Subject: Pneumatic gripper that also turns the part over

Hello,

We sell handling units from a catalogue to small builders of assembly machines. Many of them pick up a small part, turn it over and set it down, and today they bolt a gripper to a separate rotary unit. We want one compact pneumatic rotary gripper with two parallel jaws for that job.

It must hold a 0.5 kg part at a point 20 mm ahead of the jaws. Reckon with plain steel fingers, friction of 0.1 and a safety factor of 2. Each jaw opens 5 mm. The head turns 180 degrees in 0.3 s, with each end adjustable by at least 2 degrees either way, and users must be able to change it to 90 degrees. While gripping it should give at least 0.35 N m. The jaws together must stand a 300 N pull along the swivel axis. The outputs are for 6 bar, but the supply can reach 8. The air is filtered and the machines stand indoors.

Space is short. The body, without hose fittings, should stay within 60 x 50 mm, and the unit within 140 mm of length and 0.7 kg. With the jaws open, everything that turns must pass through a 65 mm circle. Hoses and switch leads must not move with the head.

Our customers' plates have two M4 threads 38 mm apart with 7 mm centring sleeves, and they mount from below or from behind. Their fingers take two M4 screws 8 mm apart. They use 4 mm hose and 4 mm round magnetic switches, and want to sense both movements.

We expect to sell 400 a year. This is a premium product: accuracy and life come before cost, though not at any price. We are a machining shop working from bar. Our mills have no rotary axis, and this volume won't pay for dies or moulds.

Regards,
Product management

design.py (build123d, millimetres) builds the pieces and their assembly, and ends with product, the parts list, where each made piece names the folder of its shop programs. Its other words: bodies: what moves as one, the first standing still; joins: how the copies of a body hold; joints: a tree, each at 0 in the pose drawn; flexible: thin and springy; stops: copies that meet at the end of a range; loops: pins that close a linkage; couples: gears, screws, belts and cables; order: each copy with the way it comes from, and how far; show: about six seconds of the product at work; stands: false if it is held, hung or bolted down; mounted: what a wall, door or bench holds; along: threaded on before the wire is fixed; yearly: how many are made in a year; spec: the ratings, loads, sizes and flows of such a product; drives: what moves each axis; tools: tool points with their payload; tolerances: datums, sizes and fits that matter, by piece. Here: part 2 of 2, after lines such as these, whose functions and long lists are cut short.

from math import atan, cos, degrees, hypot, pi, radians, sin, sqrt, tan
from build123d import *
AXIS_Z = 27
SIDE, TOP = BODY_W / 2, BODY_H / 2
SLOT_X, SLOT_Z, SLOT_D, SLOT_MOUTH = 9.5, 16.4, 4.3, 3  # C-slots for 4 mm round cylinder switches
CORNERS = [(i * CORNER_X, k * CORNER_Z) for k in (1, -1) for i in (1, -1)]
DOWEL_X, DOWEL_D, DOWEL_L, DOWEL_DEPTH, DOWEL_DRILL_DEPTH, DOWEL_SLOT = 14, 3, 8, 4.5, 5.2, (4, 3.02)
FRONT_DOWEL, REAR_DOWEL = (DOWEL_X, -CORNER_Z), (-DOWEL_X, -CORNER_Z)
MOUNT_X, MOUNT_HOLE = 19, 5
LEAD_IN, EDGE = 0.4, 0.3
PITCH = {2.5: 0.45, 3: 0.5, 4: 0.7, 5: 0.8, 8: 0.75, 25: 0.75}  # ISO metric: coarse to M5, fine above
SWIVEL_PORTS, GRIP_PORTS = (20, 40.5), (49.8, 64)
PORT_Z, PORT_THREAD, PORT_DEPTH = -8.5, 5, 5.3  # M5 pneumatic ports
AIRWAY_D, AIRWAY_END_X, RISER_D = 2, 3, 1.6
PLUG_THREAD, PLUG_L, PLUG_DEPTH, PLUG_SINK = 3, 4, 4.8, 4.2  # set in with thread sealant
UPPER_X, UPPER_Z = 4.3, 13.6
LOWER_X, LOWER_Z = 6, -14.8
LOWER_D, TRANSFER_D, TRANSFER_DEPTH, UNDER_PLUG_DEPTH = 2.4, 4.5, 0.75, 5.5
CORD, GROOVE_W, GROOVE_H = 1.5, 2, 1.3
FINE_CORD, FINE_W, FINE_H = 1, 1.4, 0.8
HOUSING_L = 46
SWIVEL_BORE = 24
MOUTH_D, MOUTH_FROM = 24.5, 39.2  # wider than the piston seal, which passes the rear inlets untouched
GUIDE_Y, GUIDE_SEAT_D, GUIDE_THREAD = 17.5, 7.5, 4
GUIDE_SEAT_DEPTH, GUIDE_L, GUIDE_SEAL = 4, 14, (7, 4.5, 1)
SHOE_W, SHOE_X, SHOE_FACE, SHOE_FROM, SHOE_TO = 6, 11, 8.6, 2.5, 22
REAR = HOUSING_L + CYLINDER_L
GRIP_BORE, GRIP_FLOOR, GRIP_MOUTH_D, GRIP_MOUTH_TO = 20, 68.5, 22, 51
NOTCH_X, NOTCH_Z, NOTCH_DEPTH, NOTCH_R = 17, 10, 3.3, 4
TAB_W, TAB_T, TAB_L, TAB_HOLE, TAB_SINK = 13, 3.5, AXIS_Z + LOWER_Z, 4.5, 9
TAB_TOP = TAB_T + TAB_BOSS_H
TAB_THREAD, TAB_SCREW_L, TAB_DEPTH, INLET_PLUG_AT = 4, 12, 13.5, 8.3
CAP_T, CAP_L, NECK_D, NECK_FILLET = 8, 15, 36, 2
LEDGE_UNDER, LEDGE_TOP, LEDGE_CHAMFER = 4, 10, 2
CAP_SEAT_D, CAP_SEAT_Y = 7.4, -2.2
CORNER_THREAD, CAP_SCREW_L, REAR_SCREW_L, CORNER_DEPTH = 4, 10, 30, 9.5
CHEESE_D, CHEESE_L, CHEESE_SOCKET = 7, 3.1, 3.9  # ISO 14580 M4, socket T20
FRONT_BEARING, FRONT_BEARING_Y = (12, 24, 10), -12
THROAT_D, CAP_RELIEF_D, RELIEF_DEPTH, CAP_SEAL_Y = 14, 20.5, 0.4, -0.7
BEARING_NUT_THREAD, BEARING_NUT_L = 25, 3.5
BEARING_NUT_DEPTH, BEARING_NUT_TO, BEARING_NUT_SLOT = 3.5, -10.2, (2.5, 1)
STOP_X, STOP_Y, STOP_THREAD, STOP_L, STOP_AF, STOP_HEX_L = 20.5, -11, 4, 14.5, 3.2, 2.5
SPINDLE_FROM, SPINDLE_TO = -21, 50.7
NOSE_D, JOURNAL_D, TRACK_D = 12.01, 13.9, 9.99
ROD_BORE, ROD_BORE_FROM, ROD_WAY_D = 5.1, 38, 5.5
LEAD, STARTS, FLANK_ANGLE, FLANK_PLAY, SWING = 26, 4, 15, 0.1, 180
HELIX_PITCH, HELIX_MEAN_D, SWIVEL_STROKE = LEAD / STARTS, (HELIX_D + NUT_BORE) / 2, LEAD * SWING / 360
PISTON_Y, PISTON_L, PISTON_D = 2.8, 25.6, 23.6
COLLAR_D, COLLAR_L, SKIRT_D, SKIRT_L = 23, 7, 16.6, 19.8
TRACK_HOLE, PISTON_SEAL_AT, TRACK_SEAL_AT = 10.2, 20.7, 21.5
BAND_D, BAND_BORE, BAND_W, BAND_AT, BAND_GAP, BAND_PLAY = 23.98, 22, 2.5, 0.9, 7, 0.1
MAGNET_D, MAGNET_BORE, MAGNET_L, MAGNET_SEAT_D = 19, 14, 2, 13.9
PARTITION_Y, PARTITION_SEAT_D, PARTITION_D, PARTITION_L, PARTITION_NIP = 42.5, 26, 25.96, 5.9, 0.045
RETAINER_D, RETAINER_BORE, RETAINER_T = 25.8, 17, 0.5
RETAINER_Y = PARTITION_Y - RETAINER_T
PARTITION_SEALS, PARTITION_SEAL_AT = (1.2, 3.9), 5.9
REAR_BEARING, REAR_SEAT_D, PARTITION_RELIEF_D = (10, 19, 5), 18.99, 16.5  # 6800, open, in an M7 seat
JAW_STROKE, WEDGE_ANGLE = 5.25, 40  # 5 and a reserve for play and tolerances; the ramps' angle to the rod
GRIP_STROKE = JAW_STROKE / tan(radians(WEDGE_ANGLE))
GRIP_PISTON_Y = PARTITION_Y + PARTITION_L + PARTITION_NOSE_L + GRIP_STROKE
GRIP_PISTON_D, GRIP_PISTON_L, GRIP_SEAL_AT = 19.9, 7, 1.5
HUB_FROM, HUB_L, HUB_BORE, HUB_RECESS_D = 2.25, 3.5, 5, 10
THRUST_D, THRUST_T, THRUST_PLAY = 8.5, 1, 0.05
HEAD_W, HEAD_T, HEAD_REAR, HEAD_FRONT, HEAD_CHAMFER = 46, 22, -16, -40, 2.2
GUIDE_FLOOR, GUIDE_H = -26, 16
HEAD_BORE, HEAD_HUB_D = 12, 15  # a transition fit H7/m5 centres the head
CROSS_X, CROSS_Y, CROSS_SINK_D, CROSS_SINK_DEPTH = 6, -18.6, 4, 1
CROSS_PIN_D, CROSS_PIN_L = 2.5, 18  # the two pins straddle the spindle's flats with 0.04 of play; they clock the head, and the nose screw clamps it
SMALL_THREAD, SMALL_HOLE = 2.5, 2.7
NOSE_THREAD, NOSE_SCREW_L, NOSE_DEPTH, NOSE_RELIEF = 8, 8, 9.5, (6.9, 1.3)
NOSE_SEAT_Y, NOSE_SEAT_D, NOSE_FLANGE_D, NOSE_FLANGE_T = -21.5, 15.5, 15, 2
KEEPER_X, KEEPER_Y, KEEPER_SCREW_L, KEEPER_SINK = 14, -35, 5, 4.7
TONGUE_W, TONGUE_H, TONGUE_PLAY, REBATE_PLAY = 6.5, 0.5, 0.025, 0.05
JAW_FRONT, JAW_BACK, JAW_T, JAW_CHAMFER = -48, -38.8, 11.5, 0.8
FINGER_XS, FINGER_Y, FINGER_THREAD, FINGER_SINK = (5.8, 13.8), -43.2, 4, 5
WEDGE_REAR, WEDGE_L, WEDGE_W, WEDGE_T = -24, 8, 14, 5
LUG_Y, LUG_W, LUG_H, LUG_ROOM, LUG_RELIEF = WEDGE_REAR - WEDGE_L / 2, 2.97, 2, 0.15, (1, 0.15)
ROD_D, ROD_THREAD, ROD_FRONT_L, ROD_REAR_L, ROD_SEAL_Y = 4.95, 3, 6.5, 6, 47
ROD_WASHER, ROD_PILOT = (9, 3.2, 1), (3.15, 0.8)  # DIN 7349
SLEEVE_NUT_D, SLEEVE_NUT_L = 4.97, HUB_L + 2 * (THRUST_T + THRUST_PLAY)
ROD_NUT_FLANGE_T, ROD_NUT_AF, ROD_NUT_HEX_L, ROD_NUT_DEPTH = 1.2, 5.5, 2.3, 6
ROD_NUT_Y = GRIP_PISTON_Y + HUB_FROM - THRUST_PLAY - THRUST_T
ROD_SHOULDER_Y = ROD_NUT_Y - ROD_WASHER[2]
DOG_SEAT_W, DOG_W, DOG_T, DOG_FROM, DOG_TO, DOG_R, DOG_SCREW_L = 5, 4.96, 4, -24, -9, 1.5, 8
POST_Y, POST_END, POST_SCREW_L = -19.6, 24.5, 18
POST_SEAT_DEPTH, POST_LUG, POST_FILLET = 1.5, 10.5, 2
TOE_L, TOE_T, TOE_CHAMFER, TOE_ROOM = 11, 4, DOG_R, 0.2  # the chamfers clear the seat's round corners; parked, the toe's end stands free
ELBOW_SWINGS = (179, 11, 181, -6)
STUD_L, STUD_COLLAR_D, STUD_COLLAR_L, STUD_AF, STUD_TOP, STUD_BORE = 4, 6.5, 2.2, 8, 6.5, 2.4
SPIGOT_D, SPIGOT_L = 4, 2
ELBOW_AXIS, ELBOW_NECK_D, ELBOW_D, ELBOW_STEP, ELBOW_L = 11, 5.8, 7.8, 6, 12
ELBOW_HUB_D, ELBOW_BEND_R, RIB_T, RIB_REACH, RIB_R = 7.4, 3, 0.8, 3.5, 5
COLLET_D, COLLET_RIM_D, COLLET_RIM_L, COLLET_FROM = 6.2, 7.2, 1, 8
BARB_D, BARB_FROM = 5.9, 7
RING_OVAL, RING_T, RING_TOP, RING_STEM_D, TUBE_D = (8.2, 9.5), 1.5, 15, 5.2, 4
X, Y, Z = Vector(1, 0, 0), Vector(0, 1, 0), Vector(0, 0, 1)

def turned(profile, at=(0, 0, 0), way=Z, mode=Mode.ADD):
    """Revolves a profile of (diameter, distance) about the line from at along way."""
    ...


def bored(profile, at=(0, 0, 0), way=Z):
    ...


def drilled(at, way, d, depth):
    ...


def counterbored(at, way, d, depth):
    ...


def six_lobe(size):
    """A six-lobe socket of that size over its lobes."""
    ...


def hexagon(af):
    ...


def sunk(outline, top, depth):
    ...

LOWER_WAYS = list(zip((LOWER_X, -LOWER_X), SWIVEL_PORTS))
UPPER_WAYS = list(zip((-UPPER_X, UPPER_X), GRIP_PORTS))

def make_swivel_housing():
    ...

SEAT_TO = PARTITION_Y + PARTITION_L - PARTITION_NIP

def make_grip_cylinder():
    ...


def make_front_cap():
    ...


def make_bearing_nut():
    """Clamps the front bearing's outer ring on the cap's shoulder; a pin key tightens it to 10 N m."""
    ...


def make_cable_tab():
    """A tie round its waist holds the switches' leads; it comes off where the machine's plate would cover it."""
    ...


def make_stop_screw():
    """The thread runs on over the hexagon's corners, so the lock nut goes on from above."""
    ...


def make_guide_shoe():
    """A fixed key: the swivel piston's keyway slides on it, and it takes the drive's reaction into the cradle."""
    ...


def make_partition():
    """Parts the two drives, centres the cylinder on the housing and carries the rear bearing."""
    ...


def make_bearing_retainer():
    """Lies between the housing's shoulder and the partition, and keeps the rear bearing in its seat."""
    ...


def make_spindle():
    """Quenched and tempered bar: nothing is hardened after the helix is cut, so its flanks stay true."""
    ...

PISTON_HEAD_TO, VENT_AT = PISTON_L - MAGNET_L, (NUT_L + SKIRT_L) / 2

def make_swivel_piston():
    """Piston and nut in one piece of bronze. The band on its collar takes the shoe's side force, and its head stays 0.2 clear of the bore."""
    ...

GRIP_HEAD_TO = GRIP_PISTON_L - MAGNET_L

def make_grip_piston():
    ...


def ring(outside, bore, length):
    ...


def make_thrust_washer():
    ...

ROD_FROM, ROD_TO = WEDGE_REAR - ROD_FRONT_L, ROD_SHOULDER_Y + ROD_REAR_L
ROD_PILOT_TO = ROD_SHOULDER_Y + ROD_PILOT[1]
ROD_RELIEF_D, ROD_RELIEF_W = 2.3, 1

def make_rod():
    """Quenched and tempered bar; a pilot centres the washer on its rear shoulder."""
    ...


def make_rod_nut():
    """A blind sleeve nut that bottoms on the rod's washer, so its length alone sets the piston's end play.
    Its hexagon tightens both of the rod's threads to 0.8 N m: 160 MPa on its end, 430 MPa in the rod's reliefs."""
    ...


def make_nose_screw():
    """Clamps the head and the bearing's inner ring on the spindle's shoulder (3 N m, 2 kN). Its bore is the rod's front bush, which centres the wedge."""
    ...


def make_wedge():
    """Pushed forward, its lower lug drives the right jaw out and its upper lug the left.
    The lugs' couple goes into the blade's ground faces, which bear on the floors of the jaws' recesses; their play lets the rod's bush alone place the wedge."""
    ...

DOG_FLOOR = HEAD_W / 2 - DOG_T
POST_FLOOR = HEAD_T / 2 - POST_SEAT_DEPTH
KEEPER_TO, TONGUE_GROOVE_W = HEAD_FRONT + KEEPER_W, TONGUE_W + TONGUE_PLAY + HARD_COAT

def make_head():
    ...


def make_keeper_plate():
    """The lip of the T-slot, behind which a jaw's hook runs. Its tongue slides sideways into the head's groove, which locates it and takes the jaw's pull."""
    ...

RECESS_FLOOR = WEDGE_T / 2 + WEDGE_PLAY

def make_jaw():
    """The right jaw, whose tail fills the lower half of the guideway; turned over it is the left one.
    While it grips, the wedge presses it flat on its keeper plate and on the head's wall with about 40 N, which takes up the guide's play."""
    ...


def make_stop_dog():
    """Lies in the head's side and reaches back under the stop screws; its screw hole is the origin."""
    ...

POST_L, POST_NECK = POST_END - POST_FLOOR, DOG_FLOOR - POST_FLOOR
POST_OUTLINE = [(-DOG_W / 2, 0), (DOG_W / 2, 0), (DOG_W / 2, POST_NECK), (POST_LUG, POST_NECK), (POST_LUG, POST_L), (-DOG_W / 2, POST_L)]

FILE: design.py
def make_quarter_stop():
    """Parked with its lug aside. Refitted with the lug to the rear, it meets the right stop screw after 90 degrees;
    the toe then lies behind the blow, and takes its tilt into the seat's floor and its twist into the seat's walls."""
    with BuildPart() as post:
        with BuildSketch(Plane.XZ) as outline:
            Polygon(*POST_OUTLINE, align=None)
            fillet(outline.vertices().sort_by_distance((*POST_OUTLINE[2], 0))[0], POST_FILLET)
        extrude(amount=DOG_W / 2, both=True)
        with BuildSketch(Plane.YZ) as toe:
            Polygon((0, 0), (0, POST_NECK), (-DOG_W / 2, POST_NECK), (-DOG_W / 2, TOE_T), (-TOE_L, TOE_T), (-TOE_L, 0), align=None)
            fillet(toe.vertices().sort_by_distance((-DOG_W / 2, TOE_T, 0))[0], POST_FILLET)
        extrude(amount=DOG_W / 2, both=True)
        chamfer(post.faces().sort_by(Axis.Y)[0].edges().filter_by(Axis.Z), TOE_CHAMFER)
        drilled((0, 0, POST_L), -Z, SMALL_HOLE, POST_L)
    return post.part


# Bought parts

def shank(d, length):
    return [(0, -length), (0.8 * d, -length), (d, 0.1 * d - length)]


def cap_screw(d, length, head_d, head_l, socket):
    with BuildPart() as screw:
        turned([*shank(d, length), (d, 0), (head_d, 0), (head_d, head_l - 0.1 * d), (head_d - 0.2 * d, head_l), (0, head_l)])
        sunk(socket, head_l, 0.55 * head_l)
    return screw.part


def flat_screw(d, length, head_d, socket):
    with BuildPart() as screw:
        turned([*shank(d, length), (d, (d - head_d) / 2), (head_d, 0), (0, 0)])
        sunk(socket, 0, 0.4 * d)
    return screw.part


def set_screw(d, length):
    with BuildPart() as screw:
        turned([*shank(d, length), (d, 0), (0, 0)])
        sunk(hexagon(d / 2), 0, 0.4 * length)
    return screw.part


def chamfered_hexagon(af, z_from, z_to):
    bevel = af / 10
    turned([(0, z_from), (0.95 * af, z_from), (1.3 * af, z_from + bevel), (1.3 * af, z_to - bevel), (0.95 * af, z_to), (0, z_to)])
    extrude(Plane.XY.offset(z_from) * hexagon(af), z_to - z_from, mode=Mode.INTERSECT)


def nut(d, af, height):
    with BuildPart() as body:
        chamfered_hexagon(af, 0, height)
        counterbored((0, 0, 0), Z, d, height)
    return body.part


def pin(d, length):
    with BuildPart() as body:
        Cylinder(d / 2, length, align=(Align.CENTER, Align.CENTER, Align.MIN))
        chamfer(body.edges().filter_by(GeomType.CIRCLE), d / 10)
    return body.part


def o_ring(bore, cord):
    with BuildPart() as body:
        Torus((bore + cord) / 2, cord / 2)
    return body.part


def bearing_rings(bore, outside, width):
    split_d = bore + 0.32 * (outside - bore)
    return ring(split_d, bore, width), ring(outside, split_d + 0.5, width)


def make_guide_band():
    """A split guide ring; the shoe stands in its gap and keeps it from turning."""
    with BuildPart() as band:
        with BuildSketch():
            Circle(BAND_D / 2)
            Circle(BAND_BORE / 2, mode=Mode.SUBTRACT)
            Rectangle(BAND_D, BAND_GAP, align=(Align.MIN, Align.CENTER), mode=Mode.SUBTRACT)
        extrude(amount=BAND_W)
    return band.part


def make_elbow_stud():
    with BuildPart() as stud:
        chamfered_hexagon(STUD_AF, STUD_COLLAR_L, STUD_TOP)
        turned([*shank(PORT_THREAD, STUD_L), (PORT_THREAD, 0), (STUD_COLLAR_D, 0), (STUD_COLLAR_D, STUD_TOP), (SPIGOT_D, STUD_TOP),
                (SPIGOT_D, STUD_TOP + SPIGOT_L), (0, STUD_TOP + SPIGOT_L)])
        counterbored((0, 0, -STUD_L), Z, STUD_BORE, STUD_L + ELBOW_AXIS)
    return stud.part


KNEE = (0, 0, ELBOW_AXIS)


def make_elbow_body():
    with BuildPart() as elbow:
        with BuildLine(Plane.XZ) as bend:
            FilletPolyline((0, STUD_TOP), (0, ELBOW_AXIS), (ELBOW_STEP, ELBOW_AXIS), radius=ELBOW_BEND_R)
        with BuildSketch(Plane.XY.offset(STUD_TOP)):
            Circle(ELBOW_NECK_D / 2)
        sweep(path=bend.line)
        turned([(0, STUD_TOP), (ELBOW_HUB_D, STUD_TOP), (ELBOW_HUB_D, STUD_TOP + SPIGOT_L), (ELBOW_HUB_D - 1, STUD_TOP + SPIGOT_L + 0.5), (0, STUD_TOP + SPIGOT_L + 0.5)])
        turned([(0, ELBOW_STEP - 1), (ELBOW_NECK_D + 0.2, ELBOW_STEP - 1), (ELBOW_D, ELBOW_STEP), (ELBOW_D, ELBOW_L), (0, ELBOW_L)], KNEE, X)
        # The rib round the outside of the knee
        with BuildSketch(Plane.XZ) as rib:
            with Locations((ELBOW_STEP, STUD_TOP + 1)):
                Rectangle(ELBOW_STEP + RIB_REACH, ELBOW_AXIS + RIB_REACH - STUD_TOP - 1, align=(Align.MAX, Align.MIN))
            fillet(rib.vertices().group_by(Axis.Y)[-1].sort_by(Axis.X)[0], RIB_R)
        extrude(amount=RIB_T / 2, both=True)
        bored([(SPIGOT_D, STUD_TOP), (SPIGOT_D, STUD_TOP + SPIGOT_L)])
        with BuildSketch(Plane.XY.offset(STUD_TOP)):
            Circle(STUD_BORE / 2)
        sweep(path=bend.line, mode=Mode.SUBTRACT)
        bored([(TUBE_D, ELBOW_STEP - 2), (TUBE_D, BARB_FROM), (COLLET_D, BARB_FROM), (COLLET_D, ELBOW_L)], KNEE, X)
    return elbow.part


def make_elbow_collet():
    rim = ELBOW_L + COLLET_RIM_L
    with BuildPart() as collet:
        turned([(RING_STEM_D, COLLET_FROM), (COLLET_D, COLLET_FROM), (COLLET_D, ELBOW_L), (COLLET_RIM_D, ELBOW_L), (COLLET_RIM_D, rim), (RING_STEM_D, rim)], KNEE, X)
    return collet.part


def make_release_ring():
    with BuildPart() as release:
        with BuildSketch(Plane.YZ.offset(RING_TOP)):
            with Locations((0, ELBOW_AXIS)):
                Ellipse(RING_OVAL[1] / 2, RING_OVAL[0] / 2)
        extrude(amount=-RING_T)
        fillet(release.faces().sort_by(Axis.X)[-1].edges(), LEAD_IN)
        turned([(0, BARB_FROM), (RING_STEM_D, BARB_FROM), (BARB_D, COLLET_FROM), (RING_STEM_D, COLLET_FROM), (RING_STEM_D, RING_TOP - RING_T), (0, RING_TOP - RING_T)], KNEE, X)
        bored([(TUBE_D, BARB_FROM), (TUBE_D, RING_TOP - EDGE), (TUBE_D + 2 * EDGE, RING_TOP)], KNEE, X)
    return release.part


# NBR O-rings: bore and cord
SEALS = {"Cap seal": (29, FINE_CORD), "Journal seal": (14, CORD), "Swivel piston seal": (21, CORD), "Spindle seal": (10, CORD), "Grip piston seal": (17, CORD),
         "Partition seal": (24, FINE_CORD), "Rod seal": (3.5, FINE_CORD), "Stem seal": (4.8, FINE_CORD), "Passage seal": (2.5, FINE_CORD)}

if __name__ == "__main__":
    axis = Pos(0, 0, AXIS_Z)
    turned_over = axis * Rot(0, 180, 0)
    REARWARD, FORWARD, RIGHT, LEFT, UP, DOWN = Rot(-90, 0, 0), Rot(90, 0, 0), Rot(0, 90, 0), Rot(0, -90, 0), Rot(0, 0, 0), Rot(0, 180, 0)

    def at(x, y, z, facing):
        return axis * Pos(x, y, z) * facing

    def on_axis(y):
        return at(0, y, 0, REARWARD)

    seal = {name: o_ring(*size) for name, size in SEALS.items()}
    front_inner, front_outer = bearing_rings(*FRONT_BEARING)
    rear_inner, rear_outer = bearing_rings(*REAR_BEARING)
    jaw, keeper, stop_screw, thrust_washer = make_jaw(), make_keeper_plate(), make_stop_screw(), make_thrust_washer()
    stud, elbow, collet, release_ring = make_elbow_stud(), make_elbow_body(), make_elbow_collet(), make_release_ring()
    front_screw, rear_screw, guide_screw = (cap_screw(CORNER_THREAD, length, CHEESE_D, CHEESE_L, six_lobe(CHEESE_SOCKET)) for length in (CAP_SCREW_L, REAR_SCREW_L, GUIDE_L))
    keeper_screw = flat_screw(SMALL_THREAD, KEEPER_SCREW_L, KEEPER_SINK, six_lobe(2.3))
    plug, lock_nut = set_screw(PLUG_THREAD, PLUG_L), nut(STOP_THREAD, 7, 2)
    dowel, cross_pin = pin(DOWEL_D, DOWEL_L), pin(CROSS_PIN_D, CROSS_PIN_L)
    magnet = ring(MAGNET_D, MAGNET_BORE, MAGNET_L)

    elbows = [at(SIDE, y, PORT_Z, RIGHT) * Rot(0, 0, 180 - swing) for y, swing in zip(SWIVEL_PORTS + GRIP_PORTS, ELBOW_SWINGS)]
    plugs = [at(UPPER_X, SWIVEL_PORTS[0], TOP, UP), *[at(x, y, -TOP, DOWN) for x, y in LOWER_WAYS],
             at(*UPPER_WAYS[0], TOP, UP), *[at(x, REAR, UPPER_Z, REARWARD) for x, _ in UPPER_WAYS], at(-LOWER_X, REAR, LOWER_Z, REARWARD),
             *[at(-SIDE, y, PORT_Z, LEFT) for y in SWIVEL_PORTS + GRIP_PORTS]]

    assembly = Compound(children=[
        axis * make_swivel_housing(),  # Swivel housing-1
        axis * make_grip_cylinder(),  # Grip cylinder-1
        axis * make_front_cap(),  # Front cap-1
        *[at(x, CAP_SEAT_Y, z, FORWARD) * front_screw for x, z in CORNERS],  # Front screw
        *[at(x, REAR - NOTCH_DEPTH, z, REARWARD) * rear_screw for x, z in CORNERS],  # Rear screw
        *[at(x, y - DOWEL_L / 2, z, REARWARD) * dowel for y, (x, z) in ((0, FRONT_DOWEL), (HOUSING_L, REAR_DOWEL))],  # Dowel
        *[place * plug for place in plugs],  # Passage plug
        *[at(UPPER_X, y, TOP, UP) * plug for y in (SWIVEL_PORTS[1], GRIP_PORTS[1])],  # Brass plug
        *[place * stud for place in elbows],  # Elbow stud
        *[place * elbow for place in elbows],  # Elbow body
        *[place * collet for place in elbows],  # Elbow collet
        *[place * release_ring for place in elbows],  # Release ring
        at(LOWER_X, REAR - INLET_PLUG_AT, LOWER_Z, REARWARD) * set_screw(TAB_THREAD, PLUG_L),  # Inlet plug-1
        at(LOWER_X, REAR, LOWER_Z, REARWARD) * Rot(0, 0, 180) * make_cable_tab(),  # Cable tab-1
        at(LOWER_X, REAR + TAB_TOP, LOWER_Z, REARWARD) * flat_screw(TAB_THREAD, TAB_SCREW_L, TAB_SINK, hexagon(2.5)),  # Tab screw-1
        *[at(x, STOP_Y, DOG_W / 2, UP) * stop_screw for x in (-STOP_X, STOP_X)],  # Stop screw
        *[at(x, STOP_Y, LEDGE_TOP, UP) * lock_nut for x in (-STOP_X, STOP_X)],  # Lock nut
        at(SIDE - GUIDE_SEAT_DEPTH + GUIDE_SEAL[2], GUIDE_Y, 0, RIGHT) * guide_screw,  # Guide screw-1
        at(SIDE - GUIDE_SEAT_DEPTH, GUIDE_Y, 0, RIGHT) * ring(*GUIDE_SEAL),  # Guide screw seal-1
        axis * make_guide_shoe(),  # Guide shoe-1
        on_axis(-FINE_H / 2) * seal["Cap seal"],  # Cap seal-1
        on_axis(CAP_SEAL_Y + GROOVE_W / 2) * seal["Journal seal"],  # Journal seal-1
        *[at(x, HOUSING_L - TRANSFER_DEPTH / 2, LOWER_Z, REARWARD) * seal["Passage seal"] for x, _ in LOWER_WAYS],  # Passage seal
        on_axis(FRONT_BEARING_Y) * front_outer,  # Front bearing outer-1
        on_axis(FRONT_BEARING_Y) * front_inner,  # Front bearing inner-1
        at(0, FRONT_BEARING_Y, 0, FORWARD) * make_bearing_nut(),  # Bearing nut-1
        on_axis(RETAINER_Y) * make_bearing_retainer(),  # Bearing retainer-1
        on_axis(PARTITION_Y) * make_partition(),  # Partition-1
        on_axis(PARTITION_Y) * rear_outer,  # Rear bearing outer-1
        on_axis(PARTITION_Y) * rear_inner,  # Rear bearing inner-1
        *[on_axis(PARTITION_Y + s + FINE_W / 2) * seal["Partition seal"] for s in PARTITION_SEALS],  # Partition seal
        on_axis(PARTITION_Y + PARTITION_SEAL_AT + GROOVE_W / 2) * seal["Spindle seal"],  # Spindle seal-1
        on_axis(0) * make_spindle(),  # Spindle-1
        on_axis(PISTON_Y) * make_swivel_piston(),  # Swivel piston-1
        on_axis(PISTON_Y + PISTON_SEAL_AT + GROOVE_W / 2) * seal["Swivel piston seal"],  # Swivel piston seal-1
        on_axis(PISTON_Y + TRACK_SEAL_AT + GROOVE_W / 2) * seal["Spindle seal"],  # Spindle seal-2
        on_axis(PISTON_Y + PISTON_HEAD_TO) * magnet,  # Magnet-1
        on_axis(PISTON_Y + BAND_AT + BAND_PLAY / 2) * make_guide_band(),  # Guide band-1
        on_axis(GRIP_PISTON_Y) * make_grip_piston(),  # Grip piston-1
        on_axis(GRIP_PISTON_Y + GRIP_SEAL_AT + GROOVE_W / 2) * seal["Grip piston seal"],  # Grip piston seal-1
        on_axis(GRIP_PISTON_Y + HUB_FROM + FINE_W / 2) * seal["Stem seal"],  # Stem seal-1
        on_axis(GRIP_PISTON_Y + GRIP_HEAD_TO) * magnet,  # Magnet-2
        on_axis(0) * make_rod(),  # Rod-1
        on_axis(ROD_SEAL_Y + FINE_W / 2) * seal["Rod seal"],  # Rod seal-1
        *[on_axis(ROD_NUT_Y + s) * thrust_washer for s in (0, SLEEVE_NUT_L - THRUST_T)],  # Thrust washer
        on_axis(ROD_SHOULDER_Y) * ring(*ROD_WASHER),  # Rod washer-1
        on_axis(ROD_NUT_Y) * make_rod_nut(),  # Rod nut-1
        axis * make_wedge(),  # Wedge-1
        axis * make_head(),  # Head-1
        at(0, NOSE_SEAT_Y, 0, FORWARD) * make_nose_screw(),  # Nose screw-1
        *[at(x, CROSS_Y, HEAD_T / 2 - CROSS_SINK_DEPTH, DOWN) * cross_pin for x in (CROSS_X, -CROSS_X)],  # Cross pin
        *[place * jaw for place in (axis, turned_over)],  # Jaw
        *[place * keeper for place in (axis, turned_over)],  # Keeper plate
        *[place * Pos(x, KEEPER_Y, HEAD_T / 2) * keeper_screw for place in (axis, turned_over) for x in (KEEPER_X, -KEEPER_X)],  # Keeper screw
        at(-DOG_FLOOR, CROSS_Y, 0, LEFT) * make_stop_dog(),  # Stop dog-1
        at(-HEAD_W / 2, CROSS_Y, 0, LEFT) * cap_screw(SMALL_THREAD, DOG_SCREW_L, 4.5, 2.5, hexagon(2)),  # Dog screw-1
        at(0, POST_Y, -POST_FLOOR, DOWN) * make_quarter_stop(),  # Quarter stop-1
        at(0, POST_Y, -POST_END, DOWN) * cap_screw(SMALL_THREAD, POST_SCREW_L, 4.5, 2.5, hexagon(2)),  # Quarter stop screw-1
    ])


# Output at 6 bar (rated) and 8 bar (peak)
BAR, PEAK_BAR, GRIP_REACH = 6, 8, 20
AXIAL_LOAD = 300  # N on both jaws
GREASED, SEAL_DRAG, SEAL_DRAG_A_BAR = 0.1, 0.16, 0.015  # friction of sliding metal; N a mm of an O-ring's length
SWIVEL_AREA, GRIP_AREA = pi / 4 * (SWIVEL_BORE ** 2 - TRACK_D ** 2), pi / 4 * (GRIP_BORE ** 2 - ROD_BORE ** 2)


def seal_friction(d, bar):
    return pi * d * (SEAL_DRAG + SEAL_DRAG_A_BAR * bar)


def swivel_torque(bar):
    """N m at the head while the jaws grip, after the friction of seals, helix, shoe, band and thrust washer."""
    r, path = HELIX_MEAN_D / 2, hypot(LEAD, pi * TRACK_D)
    thrust = bar / 10 * SWIVEL_AREA - seal_friction(SWIVEL_BORE, bar) - seal_friction(TRACK_D, bar) * path / LEAD
    arm = r * tan(atan(LEAD / (2 * pi * r)) - atan(GREASED / cos(radians(FLANK_ANGLE))))
    drag = sum(seal_friction(d, bar) * d / 2 for d in (JOURNAL_D, TRACK_D, SLEEVE_NUT_D)) + GREASED * bar / 10 * GRIP_AREA * (THRUST_D + HUB_BORE) / 4
    return round((thrust * arm / (1 + 2 * GREASED * arm / ((SHOE_FACE + SHOE_X) / 2)) - drag) / 1000, 2)


def grip_force(bar):
    """N of both jaws summed at the grip point, after the friction of seals, ramps and guides, and that of the lugs' couple on blade and guides."""
    pull = bar / 10 * GRIP_AREA - seal_friction(GRIP_BORE, bar) - seal_friction(ROD_BORE, bar)
    twist = GREASED * (WEDGE_T + LUG_H) / (WEDGE_W - LUG_H)
    push = pull / (tan(radians(WEDGE_ANGLE) + atan(GREASED)) + twist / cos(radians(WEDGE_ANGLE)))
    return round(push * (1 - twist) / (1 + 2 * GREASED * (LUG_Y - JAW_FRONT + GRIP_REACH) / (HEAD_W - JAW_STROKE)))


def made(folder, material, finish, **more):
    return {"folder": folder, "material": material, "finish": finish, **more}


def thread(male, d, start, end):
    return {"male": male, "d": d, "pitch": PITCH[d], "from": list(start), "to": list(end)}


def male(d, z_from, z_to):
    return [thread(True, d, (0, 0, z_from), (0, 0, z_to))]


def held(datums, places, band):
    """The seating face, which is the first datum, and the faces at places lie within that band, plus or minus."""
    return {"general": "ISO 2768-mK", "datums": datums, "features": [{"at": at, "place": band} for at in (datums[0], *places)]}


def copies(name, first, last):
    return [f"{name}-{n}" for n in range(first, last + 1)]


def put(what, way, travel, **more):
    return {"put": [what] if isinstance(what, str) else what, "from": list(way), "travel": travel, **more}


def axis_point(y, z=0):
    return [0, y, AXIS_Z + z]


def elbow_mouth(y, swing):
    return [SIDE + ELBOW_AXIS, y + ELBOW_L * sin(radians(swing)), AXIS_Z + PORT_Z + ELBOW_L * cos(radians(swing))]


CHAMBERS = [axis_point(SWIVEL_PORTS[0], -(SKIRT_D + SWIVEL_BORE) / 4), *[axis_point(y, -GRIP_BORE / 2 + 1) for y in (SWIVEL_PORTS[1], GRIP_PISTON_Y - 2, GRIP_FLOOR - 2)]]
FRONT_BEARING_NAME = "double-row angular contact ball bearing 3901-2Z, 12 x 24 x 10"
ELBOW = "push-in elbow fitting M5 for 4 mm tube, 10 bar, with sealing ring"
BLACK, DARK_STEEL = "#262628 anodised aluminium", "blackened steel"

# Supply: filtered air at 3 to 8 bar from two 5/2 valves of the host machine, which also has the throttles, the stop button and the dump valve.
# Elbow 1 swings the head out and elbow 2 back; elbow 3 closes the jaws and elbow 4 opens them.
# A non-return valve from the box sits in elbow 3's hose, and pressure in elbow 4's hose releases it.
# The unit has no electric part and no cable: the user's 24 V switches slide into the C-slots and read the pistons' magnets.
product = {
    "name": "Pneumatic rotary gripper, size 20",
    "yearly": 400,
    "pieces": {
        "Swivel housing": made("swivel_housing", "aluminium 6061-T6", "#c8323a anodised aluminium"),
        "Grip cylinder": made("grip_cylinder", "aluminium 6061-T6", BLACK),
        "Front cap": made("front_cap", "aluminium 6061-T6", BLACK,
                          threads=[*[thread(False, STOP_THREAD, (x, STOP_Y, LEDGE_TOP), (x, STOP_Y, LEDGE_UNDER)) for x in (STOP_X, -STOP_X)],
                                   thread(False, BEARING_NUT_THREAD, (0, -CAP_L, 0), (0, BEARING_NUT_DEPTH - CAP_L, 0))]),
        "Bearing nut": made("bearing_nut", "stainless steel 303", "stainless steel", threads=male(BEARING_NUT_THREAD, 0, BEARING_NUT_L)),
        "Partition": made("partition", "aluminium 7075-T6", "grey anodised aluminium"),
        "Bearing retainer": made("bearing_retainer", "stainless steel 304", "stainless steel"),
        "Guide shoe": made("guide_shoe", "alloy steel 42CrMo4", "steel"),
        "Cable tab": made("cable_tab", "acetal (POM)", "#dcdde2 plastic"),
        "Stop screw": made("stop_screw", "alloy steel 42CrMo4", DARK_STEEL, threads=male(STOP_THREAD, 0, STOP_L)),
        "Spindle": made("spindle", "alloy steel 42CrMo4", "steel", threads=[thread(False, NOSE_THREAD, (0, 0, SPINDLE_FROM), (0, 0, SPINDLE_FROM + NOSE_DEPTH))]),
        "Swivel piston": made("swivel_piston", "phosphor bronze", "bronze"),
        "Nose screw": made("nose_screw", "phosphor bronze", "bronze", threads=male(NOSE_THREAD, -NOSE_SCREW_L, -NOSE_RELIEF[1])),
        "Grip piston": made("grip_piston", "aluminium 7075-T6", "grey anodised aluminium"),
        "Thrust washer": made("thrust_washer", "phosphor bronze", "bronze"),
        "Rod": made("rod", "alloy steel 42CrMo4", "steel", threads=male(ROD_THREAD, ROD_FROM, WEDGE_REAR - ROD_RELIEF_W) + male(ROD_THREAD, ROD_PILOT_TO + ROD_RELIEF_W, ROD_TO)),
        "Rod nut": made("rod_nut", "alloy steel 42CrMo4", "steel", threads=[thread(False, ROD_THREAD, (0, 0, 0), (0, 0, ROD_NUT_DEPTH))]),
        "Wedge": made("wedge", "case-hardening steel 16MnCr5", "steel", threads=[thread(False, ROD_THREAD, (0, WEDGE_REAR, 0), (0, WEDGE_REAR - WEDGE_L, 0))]),
        "Head": made("head", "aluminium 7075-T6", "#333333 anodised aluminium"),
        "Jaw": made("jaw", "case-hardening steel 16MnCr5", DARK_STEEL),
        "Keeper plate": made("keeper_plate", "alloy steel 42CrMo4", DARK_STEEL),
        "Stop dog": made("stop_dog", "tool steel O1", "nickel"),
        "Quarter stop": made("quarter_stop", "tool steel O1", DARK_STEEL),
        "Front screw": {"bought": "six-lobe cheese head screw M4x10, ISO 14580", "finish": "zinc steel", "material": "steel", "threads": male(CORNER_THREAD, 0, -CAP_SCREW_L)},
        "Rear screw": {"bought": "six-lobe cheese head screw M4x30, ISO 14580", "finish": "zinc steel", "material": "steel", "threads": male(CORNER_THREAD, 0, -REAR_SCREW_L)},
        "Guide screw": {"bought": "six-lobe cheese head screw M4x14, ISO 14580", "finish": DARK_STEEL, "material": "steel", "threads": male(GUIDE_THREAD, 0, -GUIDE_L)},
        "Guide screw seal": {"bought": "bonded sealing washer M4, 4.5 x 7 x 1, steel with an NBR lip", "finish": "zinc steel", "material": "steel"},
        "Guide band": {"bought": "split piston guide ring 24 x 22 x 2.5", "finish": "black plastic", "material": "acetal (POM)", "flexible": True},
        "Keeper screw": {"bought": "six-lobe countersunk screw M2.5x5, ISO 14581", "finish": "stainless steel", "material": "stainless steel",
                         "threads": male(SMALL_THREAD, (SMALL_THREAD - KEEPER_SINK) / 2, -KEEPER_SCREW_L)},
        "Tab screw": {"bought": "ISO10642 M4x12", "finish": "stainless steel"},
        "Dog screw": {"bought": "ISO4762 M2.5x8", "finish": "stainless steel"},
        "Quarter stop screw": {"bought": "ISO4762 M2.5x18", "finish": "zinc steel"},  # class 8.8
        "Passage plug": {"bought": "ISO4026 M3x4", "finish": "zinc steel"},
        "Brass plug": {"bought": "ISO4026 M3x4", "finish": "brass"},
        "Inlet plug": {"bought": "ISO4026 M4x4", "finish": "zinc steel"},
        "Lock nut": {"bought": "ISO4035 M4", "finish": "zinc steel"},
        "Rod washer": {"bought": "thick washer DIN 7349 M3, 3.2 x 9 x 1", "finish": "zinc steel", "material": "steel"},
        "Dowel": {"bought": "ISO2338 3x8"},
        "Cross pin": {"bought": "ISO2338 2.5x18", "finish": DARK_STEEL},
        "Front bearing outer": {"bought": FRONT_BEARING_NAME, "finish": "steel", "material": "bearing steel 100Cr6", "grams": 12},
        "Front bearing inner": {"bought": FRONT_BEARING_NAME, "finish": "steel", "material": "bearing steel 100Cr6", "grams": 5},
        "Rear bearing outer": {"bought": "BEARING 6800"},
        "Rear bearing inner": {"bought": "BEARING 6800"},
        "Magnet": {"bought": "neodymium ring magnet 19 x 14 x 2", "finish": "nickel", "material": "neodymium", "grams": 2},
        "Elbow stud": {"bought": ELBOW, "finish": "nickel", "material": "brass", "grams": 2.6, "threads": male(PORT_THREAD, 0, -STUD_L)},
        "Elbow body": {"bought": ELBOW, "finish": "black plastic", "material": "PBT", "grams": 0.6},
        "Elbow collet": {"bought": ELBOW, "finish": "stainless steel", "material": "stainless steel", "grams": 0.4},
        "Release ring": {"bought": ELBOW, "finish": "#3d9be9 plastic", "material": "acetal (POM)", "grams": 0.2},
        **{name: {"bought": f"ORING {bore}x{cord}", "material": "rubber NBR"} for name, (bore, cord) in SEALS.items()},
    },

    # Closer sizes: the four lengths that set the partition's nip, and the guideway that sets the jaws' play
    "tolerances": {
        "Swivel housing": held([[0, HOUSING_L, SLOT_Z], [0, PARTITION_Y + 1, PARTITION_SEAT_D / 2]], [[0, RETAINER_Y, (MOUTH_D + PARTITION_SEAT_D) / 4]], 0.01),
        "Grip cylinder": held([[0, HOUSING_L, SLOT_Z], [0, HOUSING_L + 1, PARTITION_SEAT_D / 2]], [[0, SEAT_TO, (GRIP_MOUTH_D + PARTITION_SEAT_D) / 4]], 0.01),
        "Partition": held([[SWIVEL_BORE / 2, 0, 0], [REAR_SEAT_D / 2, 0, REAR_BEARING[2] / 2]], [[SWIVEL_BORE / 2, 0, PARTITION_L]], 0.02),
        "Bearing retainer": held([[SWIVEL_BORE / 2, 0, 0]], [[SWIVEL_BORE / 2, 0, RETAINER_T]], 0.025),
        "Head": held([[KEEPER_X, GUIDE_FLOOR, 0], [0, CROSS_Y, HEAD_BORE / 2]],
                     [[0, y, face * z] for face in (1, -1) for y, z in ((LUG_Y, GUIDE_H / 2), (KEEPER_TO, (GUIDE_H + TONGUE_H) / 2), (KEEPER_Y, GUIDE_H / 2 + TONGUE_H))], 0.015),
    },
    "bodies": {
        "body": ["Swivel housing-1"],
        "head": ["Spindle-1", "Head-1", "Nose screw-1", "Front bearing inner-1", "Rear bearing inner-1", *copies("Cross pin", 1, 2), *copies("Keeper plate", 1, 2),
                 *copies("Keeper screw", 1, 4), "Stop dog-1", "Dog screw-1", "Quarter stop-1", "Quarter stop screw-1"],
        "swivel piston": ["Swivel piston-1", "Swivel piston seal-1", "Spindle seal-2", "Magnet-1", "Guide band-1"],
        "rod": ["Rod-1", "Wedge-1", "Rod seal-1", *copies("Thrust washer", 1, 2), "Rod washer-1", "Rod nut-1"],
        "grip piston": ["Grip piston-1", "Grip piston seal-1", "Stem seal-1", "Magnet-2"],
        "right jaw": ["Jaw-1"],
        "left jaw": ["Jaw-2"],
    },
    # Removable thread locker secures both ends of the rod, the bearing nut and every screw that has no lock nut
    "joins": [
        *[[dowel, "Swivel housing-1", "press"] for dowel in copies("Dowel", 1, 2)],
        *[[cross_pin, "Head-1", "press"] for cross_pin in copies("Cross pin", 1, 2)],
        ["Front bearing inner-1", "Spindle-1", "press"],
        ["Rear bearing outer-1", "Partition-1", "press"],
        ["Magnet-1", "Swivel piston-1", "glue"],
        ["Magnet-2", "Grip piston-1", "glue"],
        *[[f"Elbow collet-{n}", f"Elbow body-{n}", "press"] for n in range(1, 5)],
    ],
    # The stop screws trim each end of the swing by 3 degrees either way; the range is that of their middle setting
    "joints": [
        {"name": "swivel", "type": "hinge", "on": "body", "moves": "head", "at": axis_point(FRONT_BEARING_Y), "axis": [0, -1, 0], "range": [0, SWING]},
        {"name": "swivel stroke", "type": "slide", "on": "body", "moves": "swivel piston", "at": axis_point(PISTON_Y + PISTON_SEAL_AT), "axis": [0, 1, 0], "range": [0, SWIVEL_STROKE]},
        {"name": "grip", "type": "slide", "on": "head", "moves": "rod", "at": axis_point(NOSE_SEAT_Y), "axis": [0, -1, 0], "range": [0, GRIP_STROKE]},
        {"name": "grip stroke", "type": "slide", "on": "body", "moves": "grip piston", "at": axis_point(GRIP_PISTON_Y), "axis": [0, -1, 0], "range": [0, GRIP_STROKE]},
        {"name": "right jaw", "type": "slide", "on": "head", "moves": "right jaw", "at": axis_point(LUG_Y, -RECESS_FLOOR), "axis": [1, 0, 0], "range": [0, JAW_STROKE]},
        {"name": "left jaw", "type": "slide", "on": "head", "moves": "left jaw", "at": axis_point(LUG_Y, RECESS_FLOOR), "axis": [-1, 0, 0], "range": [0, JAW_STROKE]},
    ],
    "couples": [{"follows": "swivel stroke", "drive": "swivel", "ratio": LEAD / 360, "between": ["Swivel piston-1", "Spindle-1"], "starts": STARTS}],
    "loops": [
        {"between": ["rod", "grip piston"], "at": axis_point(GRIP_PISTON_Y + HUB_FROM + HUB_L / 2), "axis": [0, 1, 0]},
        *[{"between": [jaw, "rod"], "type": "slot", "at": axis_point(LUG_Y, -side * (WEDGE_T + LUG_H) / 2), "axis": [0, 0, 1],
           "along": [side * sin(radians(WEDGE_ANGLE)), cos(radians(WEDGE_ANGLE)), 0]} for jaw, side in (("right jaw", 1), ("left jaw", -1))],
    ],
    "stops": [
        {"joint": "swivel", "at": 0, "between": ["Stop dog-1", "Stop screw-1"]},
        {"joint": "swivel", "at": SWING, "between": ["Stop dog-1", "Stop screw-2"]},
        {"joint": "grip", "at": 0, "between": ["Jaw-1", "Jaw-2"]},
        {"joint": "grip", "at": GRIP_STROKE, "between": ["Grip piston-1", "Partition-1"]},
    ],
    "drives": [
        # Speeds are those that the host's exhaust throttles are set to
        {"joint": "swivel", "by": ["Swivel housing-1", "Swivel piston-1"], "rated": swivel_torque(BAR), "peak": swivel_torque(PEAK_BAR), "speed": 600},
        {"joint": "grip", "by": ["Grip cylinder-1", "Grip piston-1"], "rated": grip_force(BAR), "peak": grip_force(PEAK_BAR), "speed": 250},
    ],
    "tools": [{"on": "Head-1", "at": axis_point(JAW_FRONT - GRIP_REACH), "payload_kg": 0.5}],
    "order": [
        {"put": ["Swivel housing-1"]},
        put(["Passage plug-1", "Brass plug-1"], Z, 10),
        put(copies("Passage plug", 2, 3), -Z, 10),
        put(copies("Passage plug", 8, 9), -X, 10),
        put("Dowel-1", -Y, 10),
        put("Dowel-2", Y, 10),
        put("Guide shoe-1", -Y, 25),
        {"group": "guide screw", "steps": [{"put": ["Guide screw-1"]}, put("Guide screw seal-1", -X, 16)]},
        put("@guide screw", X, 22),
        {"group": "swivel piston", "steps": [
            {"put": ["Swivel piston-1"]},
            put("Spindle seal-2", Y, 10),
            put("Swivel piston seal-1", Y, 10),
            put("Magnet-1", Y, 6),
            put("Guide band-1", -Y, 8)]},
        put("@swivel piston", Y, 50),
        # The shoe keeps the piston from turning. The spindle is clocked by its flats, and wound in until they stand upright with the piston at its front end
        put("Spindle-1", -Y, 55, lead=LEAD, at=axis_point(0)),
        {"group": "cap", "steps": [
            {"put": ["Front cap-1"]},
            put("Journal seal-1", Y, 12),
            put(["Front bearing outer-1", "Front bearing inner-1"], -Y, 15),
            put("Bearing nut-1", -Y, 10),
            put("Cap seal-1", Y, 8)]},
        # A sleeve presses the bearing's inner ring home, the spindle's rear end on an anvil
        put("@cap", -Y, 30),
        put(copies("Front screw", 1, 4), -Y, 30),
        {"group": "head", "steps": [{"put": ["Head-1"]}, put(copies("Cross pin", 1, 2), Z, 25)]},
        put("@head", -Y, 15),
        put("Nose screw-1", -Y, 30),
        {"group": "partition", "steps": [
            {"put": ["Partition-1"]},
            put("Spindle seal-1", Y, 6),
            put("Partition seal-1", -Y, 6),
            put("Partition seal-2", Y, 8),
            put(["Rear bearing outer-1", "Rear bearing inner-1"], -Y, 10)]},
        put("Bearing retainer-1", Y, 15),
        put("@partition", Y, 15),
        put("Stop dog-1", -X, 12),
        put("Dog screw-1", -X, 15),
        put("Quarter stop-1", -Z, 12),
        put("Quarter stop screw-1", -Z, 22),
        # Jaw, wedge and jaw are stacked flat; gripped across the jaws' blocks, the pack holds the wedge shut in
        {"group": "jaws", "steps": [{"put": ["Jaw-1"]}, put("Wedge-1", Z, 15), put("Jaw-2", Z, 15)]},
        put("@jaws", -Y, 20),
        put(copies("Keeper plate", 1, 2), X, 50),
        put(copies("Keeper screw", 1, 2), Z, 15),
        put(copies("Keeper screw", 3, 4), -Z, 15),
        {"group": "rod", "steps": [{"put": ["Rod-1"]}, put("Rod seal-1", Y, 20)]},
        put("@rod", Y, 90),
        put("Rod washer-1", Y, 10),
        {"group": "grip piston", "steps": [{"put": ["Grip piston-1"]}, put("Stem seal-1", -Y, 6), put("Grip piston seal-1", -Y, 6), put("Magnet-2", Y, 6)]},
        {"group": "rod nut", "steps": [{"put": ["Rod nut-1"]}, put("Thrust washer-2", -Y, 10), put("@grip piston", -Y, 12), put("Thrust washer-1", -Y, 6)]},
        put("@rod nut", Y, 15),
        put(copies("Passage seal", 1, 2), Y, 25),
        put("Grip cylinder-1", Y, 25),
        put(copies("Rear screw", 1, 4), Y, 40),
        put(["Passage plug-4", "Brass plug-2"], Z, 10),
        put(copies("Passage plug", 5, 7), Y, 10),
        put(copies("Passage plug", 10, 11), -X, 10),
        put("Inlet plug-1", Y, 15),
        put("Cable tab-1", Y, 10),
        put("Tab screw-1", Y, 15),
        put(copies("Stop screw", 1, 2), Z, 20),
        put(copies("Lock nut", 1, 2), Z, 15),
        *[put([f"{part}-{n}" for part in ("Elbow stud", "Elbow body", "Elbow collet", "Release ring")], X, 20) for n in range(1, 5)],
    ],
    "show": [
        {"move": {"grip": GRIP_STROKE}, "seconds": 0.7},
        {"move": {"grip": 0}, "seconds": 0.7},
        {"move": {"swivel": SWING}, "seconds": 1.6},
        {"move": {"grip": GRIP_STROKE}, "seconds": 0.7},
        {"move": {"swivel": 0}, "seconds": 1.6},
        {"move": {"grip": 0}, "seconds": 0.7},
    ],
    "stands": False,
    "mounted": ["Swivel housing-1"],
    "spec": {
        "grams": 520,
        "size": [None, REAR + TAB_TOP - JAW_FRONT, AXIS_Z + TOP],
        "mates": [["Swivel housing-1", f"holes {2 * MOUNT_X}"], ["Grip cylinder-1", f"holes {2 * MOUNT_X}"], ["Jaw-1", f"M{FINGER_THREAD}"]],
        "work": [{"drive": "swivel", "by": "fluid", "out": "swivel", "travel": SWING, "newtons": 1000 * swivel_torque(BAR), "rated": round(BAR / 10 * SWIVEL_AREA * LEAD / (2 * pi))},
                 {"drive": "grip", "by": "fluid", "out": "right jaw", "travel": JAW_STROKE, "newtons": grip_force(BAR) / 2, "rated": round(BAR / 10 * GRIP_AREA)}],
        "loads": [{"in": "Swivel housing-1", "bar": PEAK_BAR}, {"in": "Grip cylinder-1", "bar": PEAK_BAR},
                  *[{"on": jaw, "newtons": AXIAL_LOAD / 2, "way": [0, -1, 0]} for jaw in copies("Jaw", 1, 2)]],
        "flows": [{"of": "air", "bar": BAR, "in": elbow_mouth(y, swing), "out": chamber, "bore": RISER_D}
                  for y, swing, chamber in zip(SWIVEL_PORTS + GRIP_PORTS, ELBOW_SWINGS, CHAMBERS)],
    },
}
